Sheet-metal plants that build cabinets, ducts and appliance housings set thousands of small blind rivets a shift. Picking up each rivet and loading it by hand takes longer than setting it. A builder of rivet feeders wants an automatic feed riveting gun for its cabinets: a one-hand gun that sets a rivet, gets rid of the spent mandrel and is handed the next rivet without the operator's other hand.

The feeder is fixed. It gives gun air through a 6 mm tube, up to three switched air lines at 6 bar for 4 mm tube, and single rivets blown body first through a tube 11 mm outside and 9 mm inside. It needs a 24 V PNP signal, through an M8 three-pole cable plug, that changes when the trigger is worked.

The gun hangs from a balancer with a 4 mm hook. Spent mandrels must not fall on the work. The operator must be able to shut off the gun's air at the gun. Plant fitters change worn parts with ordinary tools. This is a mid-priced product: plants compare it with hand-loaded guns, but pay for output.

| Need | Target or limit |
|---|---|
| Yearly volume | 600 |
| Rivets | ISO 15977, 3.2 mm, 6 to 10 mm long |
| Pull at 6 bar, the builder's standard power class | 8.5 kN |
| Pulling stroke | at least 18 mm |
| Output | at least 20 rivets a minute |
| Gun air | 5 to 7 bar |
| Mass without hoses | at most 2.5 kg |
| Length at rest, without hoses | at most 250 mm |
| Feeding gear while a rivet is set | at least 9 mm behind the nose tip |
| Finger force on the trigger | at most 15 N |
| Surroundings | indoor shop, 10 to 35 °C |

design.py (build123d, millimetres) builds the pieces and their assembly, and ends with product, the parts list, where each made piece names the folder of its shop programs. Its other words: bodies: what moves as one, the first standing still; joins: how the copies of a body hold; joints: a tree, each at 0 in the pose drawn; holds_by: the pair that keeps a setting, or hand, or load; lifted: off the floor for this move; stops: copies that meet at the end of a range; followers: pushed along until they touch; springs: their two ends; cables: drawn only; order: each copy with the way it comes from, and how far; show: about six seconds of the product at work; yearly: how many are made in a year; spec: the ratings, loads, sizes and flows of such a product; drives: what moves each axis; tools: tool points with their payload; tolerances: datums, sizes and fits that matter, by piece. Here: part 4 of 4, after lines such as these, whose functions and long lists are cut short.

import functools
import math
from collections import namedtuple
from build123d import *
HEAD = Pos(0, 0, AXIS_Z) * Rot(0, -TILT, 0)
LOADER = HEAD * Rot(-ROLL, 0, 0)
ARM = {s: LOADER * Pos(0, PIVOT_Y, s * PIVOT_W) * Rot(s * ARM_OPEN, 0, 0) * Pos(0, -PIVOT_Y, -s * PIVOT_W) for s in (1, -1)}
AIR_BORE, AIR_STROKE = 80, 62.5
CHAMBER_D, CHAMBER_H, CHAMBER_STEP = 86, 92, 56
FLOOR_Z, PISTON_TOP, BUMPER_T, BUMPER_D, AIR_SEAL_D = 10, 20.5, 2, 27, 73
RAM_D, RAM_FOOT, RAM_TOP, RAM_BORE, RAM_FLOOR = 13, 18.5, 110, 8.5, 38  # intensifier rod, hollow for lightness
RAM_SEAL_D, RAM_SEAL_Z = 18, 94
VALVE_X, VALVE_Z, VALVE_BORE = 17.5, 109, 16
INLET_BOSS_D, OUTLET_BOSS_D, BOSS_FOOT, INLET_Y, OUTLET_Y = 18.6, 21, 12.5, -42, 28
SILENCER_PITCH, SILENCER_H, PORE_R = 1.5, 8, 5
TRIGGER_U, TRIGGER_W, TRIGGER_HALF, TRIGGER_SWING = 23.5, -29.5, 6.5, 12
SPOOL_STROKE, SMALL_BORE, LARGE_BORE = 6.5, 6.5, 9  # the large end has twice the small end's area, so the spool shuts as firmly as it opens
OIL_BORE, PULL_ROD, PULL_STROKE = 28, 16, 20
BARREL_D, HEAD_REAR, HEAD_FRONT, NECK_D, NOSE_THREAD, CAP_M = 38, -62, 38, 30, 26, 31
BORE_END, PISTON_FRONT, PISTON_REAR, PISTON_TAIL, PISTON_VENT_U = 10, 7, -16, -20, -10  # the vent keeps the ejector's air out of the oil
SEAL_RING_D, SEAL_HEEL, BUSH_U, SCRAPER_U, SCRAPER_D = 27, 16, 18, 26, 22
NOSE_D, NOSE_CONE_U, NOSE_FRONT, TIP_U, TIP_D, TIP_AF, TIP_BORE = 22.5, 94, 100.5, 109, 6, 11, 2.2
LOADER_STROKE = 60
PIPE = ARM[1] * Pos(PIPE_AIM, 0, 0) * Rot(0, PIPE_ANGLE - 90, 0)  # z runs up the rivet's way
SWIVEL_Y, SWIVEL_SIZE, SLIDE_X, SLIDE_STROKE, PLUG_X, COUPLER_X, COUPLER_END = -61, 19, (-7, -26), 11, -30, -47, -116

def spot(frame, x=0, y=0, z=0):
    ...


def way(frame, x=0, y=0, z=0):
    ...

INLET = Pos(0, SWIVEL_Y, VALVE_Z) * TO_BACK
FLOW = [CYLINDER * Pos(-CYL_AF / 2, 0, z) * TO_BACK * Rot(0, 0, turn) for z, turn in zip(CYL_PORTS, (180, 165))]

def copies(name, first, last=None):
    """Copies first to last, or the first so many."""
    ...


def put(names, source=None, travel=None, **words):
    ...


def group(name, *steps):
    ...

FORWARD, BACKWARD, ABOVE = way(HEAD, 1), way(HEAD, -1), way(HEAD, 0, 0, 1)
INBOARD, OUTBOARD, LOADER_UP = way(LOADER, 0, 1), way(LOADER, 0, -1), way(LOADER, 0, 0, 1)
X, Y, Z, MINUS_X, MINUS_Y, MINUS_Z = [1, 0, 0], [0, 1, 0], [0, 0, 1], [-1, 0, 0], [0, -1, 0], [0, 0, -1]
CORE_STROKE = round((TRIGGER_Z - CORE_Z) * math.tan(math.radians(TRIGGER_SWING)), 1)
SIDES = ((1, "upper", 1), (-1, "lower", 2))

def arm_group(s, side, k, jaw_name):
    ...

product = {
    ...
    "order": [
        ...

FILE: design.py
        group("nose", put("Nose housing"), put("Nosepiece", FORWARD, 14)), put("@nose", FORWARD, 70),
        put(["Loader cylinder", "Loader cylinder rod"], path=[way(LOADER, -33), way(LOADER, 0, 0, 25)]), put("Cylinder washer", FORWARD, 32), put("Cylinder nut", FORWARD, 30), put("Rod locknut", FORWARD, 14), put("Rod washer", FORWARD, 12),
        group("receiver", put("Receiver"), put("Inlet pipe", way(PIPE, 0, 0, 1), 10)),

        group("finger", put("Lower finger"), put("Magnet", way(ARM[-1], 0, 0, -1), 6), put("Rivet stop", way(ARM[-1], 0, 0, -1), 16), put("Stop screw", way(ARM[-1], 0, 0, -1), 10)),
        *arm_group(*SIDES[0], "@receiver"), *arm_group(*SIDES[1], "@finger"),
        group("carriage", put("Carriage"), put(copies("Arm pin", 2), FORWARD, 14), put("@upper arm", FORWARD, 32), put("@lower arm", FORWARD, 32), put("Carriage plate", FORWARD, 22), put("Carriage cover", FORWARD, 20), put(copies("Cover screw", 2), FORWARD, 18),
              *[put(f"@{side} post", way(ARM[s], 0, -1), 15) for s, side, k in SIDES], put("Rear arm spring", path=[way(LOADER, -6, -4), way(LOADER, -14)])),
        put("@carriage", FORWARD, 70), put("Nut plate", way(LOADER, 0, 0, -1), 25), put(copies("Rail screw", 2), OUTBOARD, 20), put("Rod nut", FORWARD, 14), put("Arm spring", FORWARD, 14),
        put(["Front flow control stud", "Front flow control body"], way(FLOW[0], 0, 0, 1), 10), put(["Rear flow control stud", "Rear flow control body"], way(FLOW[1], 0, 0, 1), 10),
        put(["Ejector elbow stud", "Ejector elbow body"], ABOVE, 20),
        put(["Swivel stud", "Swivel body", "On-off sleeve"], MINUS_Y, 12), put("Quick coupling", MINUS_X, 14)],
    "show": [{"move": {"trigger": TRIGGER_SWING, "main valve": SPOOL_STROKE}, "seconds": 0.5}, {"move": {"intensifier": AIR_STROKE, "pull": PULL_STROKE}, "seconds": 1},
             {"move": {"trigger": 0, "main valve": 0}, "seconds": 0.4}, {"move": {"intensifier": 0, "pull": 0}, "seconds": 0.9},
             {"move": {"loader": LOADER_STROKE}, "seconds": 1.5}, {"move": {"loader": LOADER_STROKE}, "seconds": 0.4}, {"move": {"loader": 0}, "seconds": 1.5}],
    "tolerances": {name: {"general": "ISO 2768-mK", "datums": [face, [0, d / 2, z]], "features": [{"at": [0, d / 2, z], "size": size, "ra": ra}]} for name, face, d, z, size, ra in (  # the faces that seals run on
        ("Head", [0, BARREL_D / 2 - 1.5, HEAD_REAR], OIL_BORE, PISTON_REAR, "H8", 0.2), ("Air chamber", [0, CHAMBER_D / 2, CHAMBER_H], AIR_BORE, CHAMBER_STEP, "H9", 0.4),
        ("Pull piston", [0, PULL_ROD / 2 + 1, PISTON_FRONT], PULL_ROD, SCRAPER_U, "h7", 0.2), ("Intensifier rod", [0, RAM_D / 2 - 1.5, RAM_FOOT], RAM_D, RAM_SEAL_Z, "h7", 0.2))},
    "spec": {
        "grams": 2000,
        "mates": [["Valve sleeve-1", "G1/8"]],
        "work": [{"drive": "trigger", "by": "finger", "out": "trigger valve", "travel": CORE_STROKE, "newtons": 10}],
        "loads": [{"in": "Air chamber-1", "bar": 7}, {"in": "Oil tube-1", "bar": 265}, {"in": "Head-1", "bar": 265}, {"on": "Nosepiece-1", "newtons": 8500, "way": BACKWARD, "at": spot(HEAD, TIP_U)}],
        "flows": [{"of": "air", "bar": 6, "in": spot(INLET, 0, 0, -COUPLER_END - 3), "out": [0, 20, FLOOR_Z + 0.7], "open": {"main valve": SPOOL_STROKE}, "shut": {"main valve": 0}, "bore": 2.5},
                  {"of": "air", "bar": 6, "in": [0, 20, FLOOR_Z + 0.7], "out": [VALVE_X, OUTLET_Y - 1, VALVE_Z + PORE_R], "open": {"main valve": 0}, "shut": {"main valve": SPOOL_STROKE}, "bore": 2},
                  {"of": "oil", "bar": 225, "in": [0, 0, 150], "out": spot(HEAD, 3, 0, 12.5), "bore": 3}]},
}
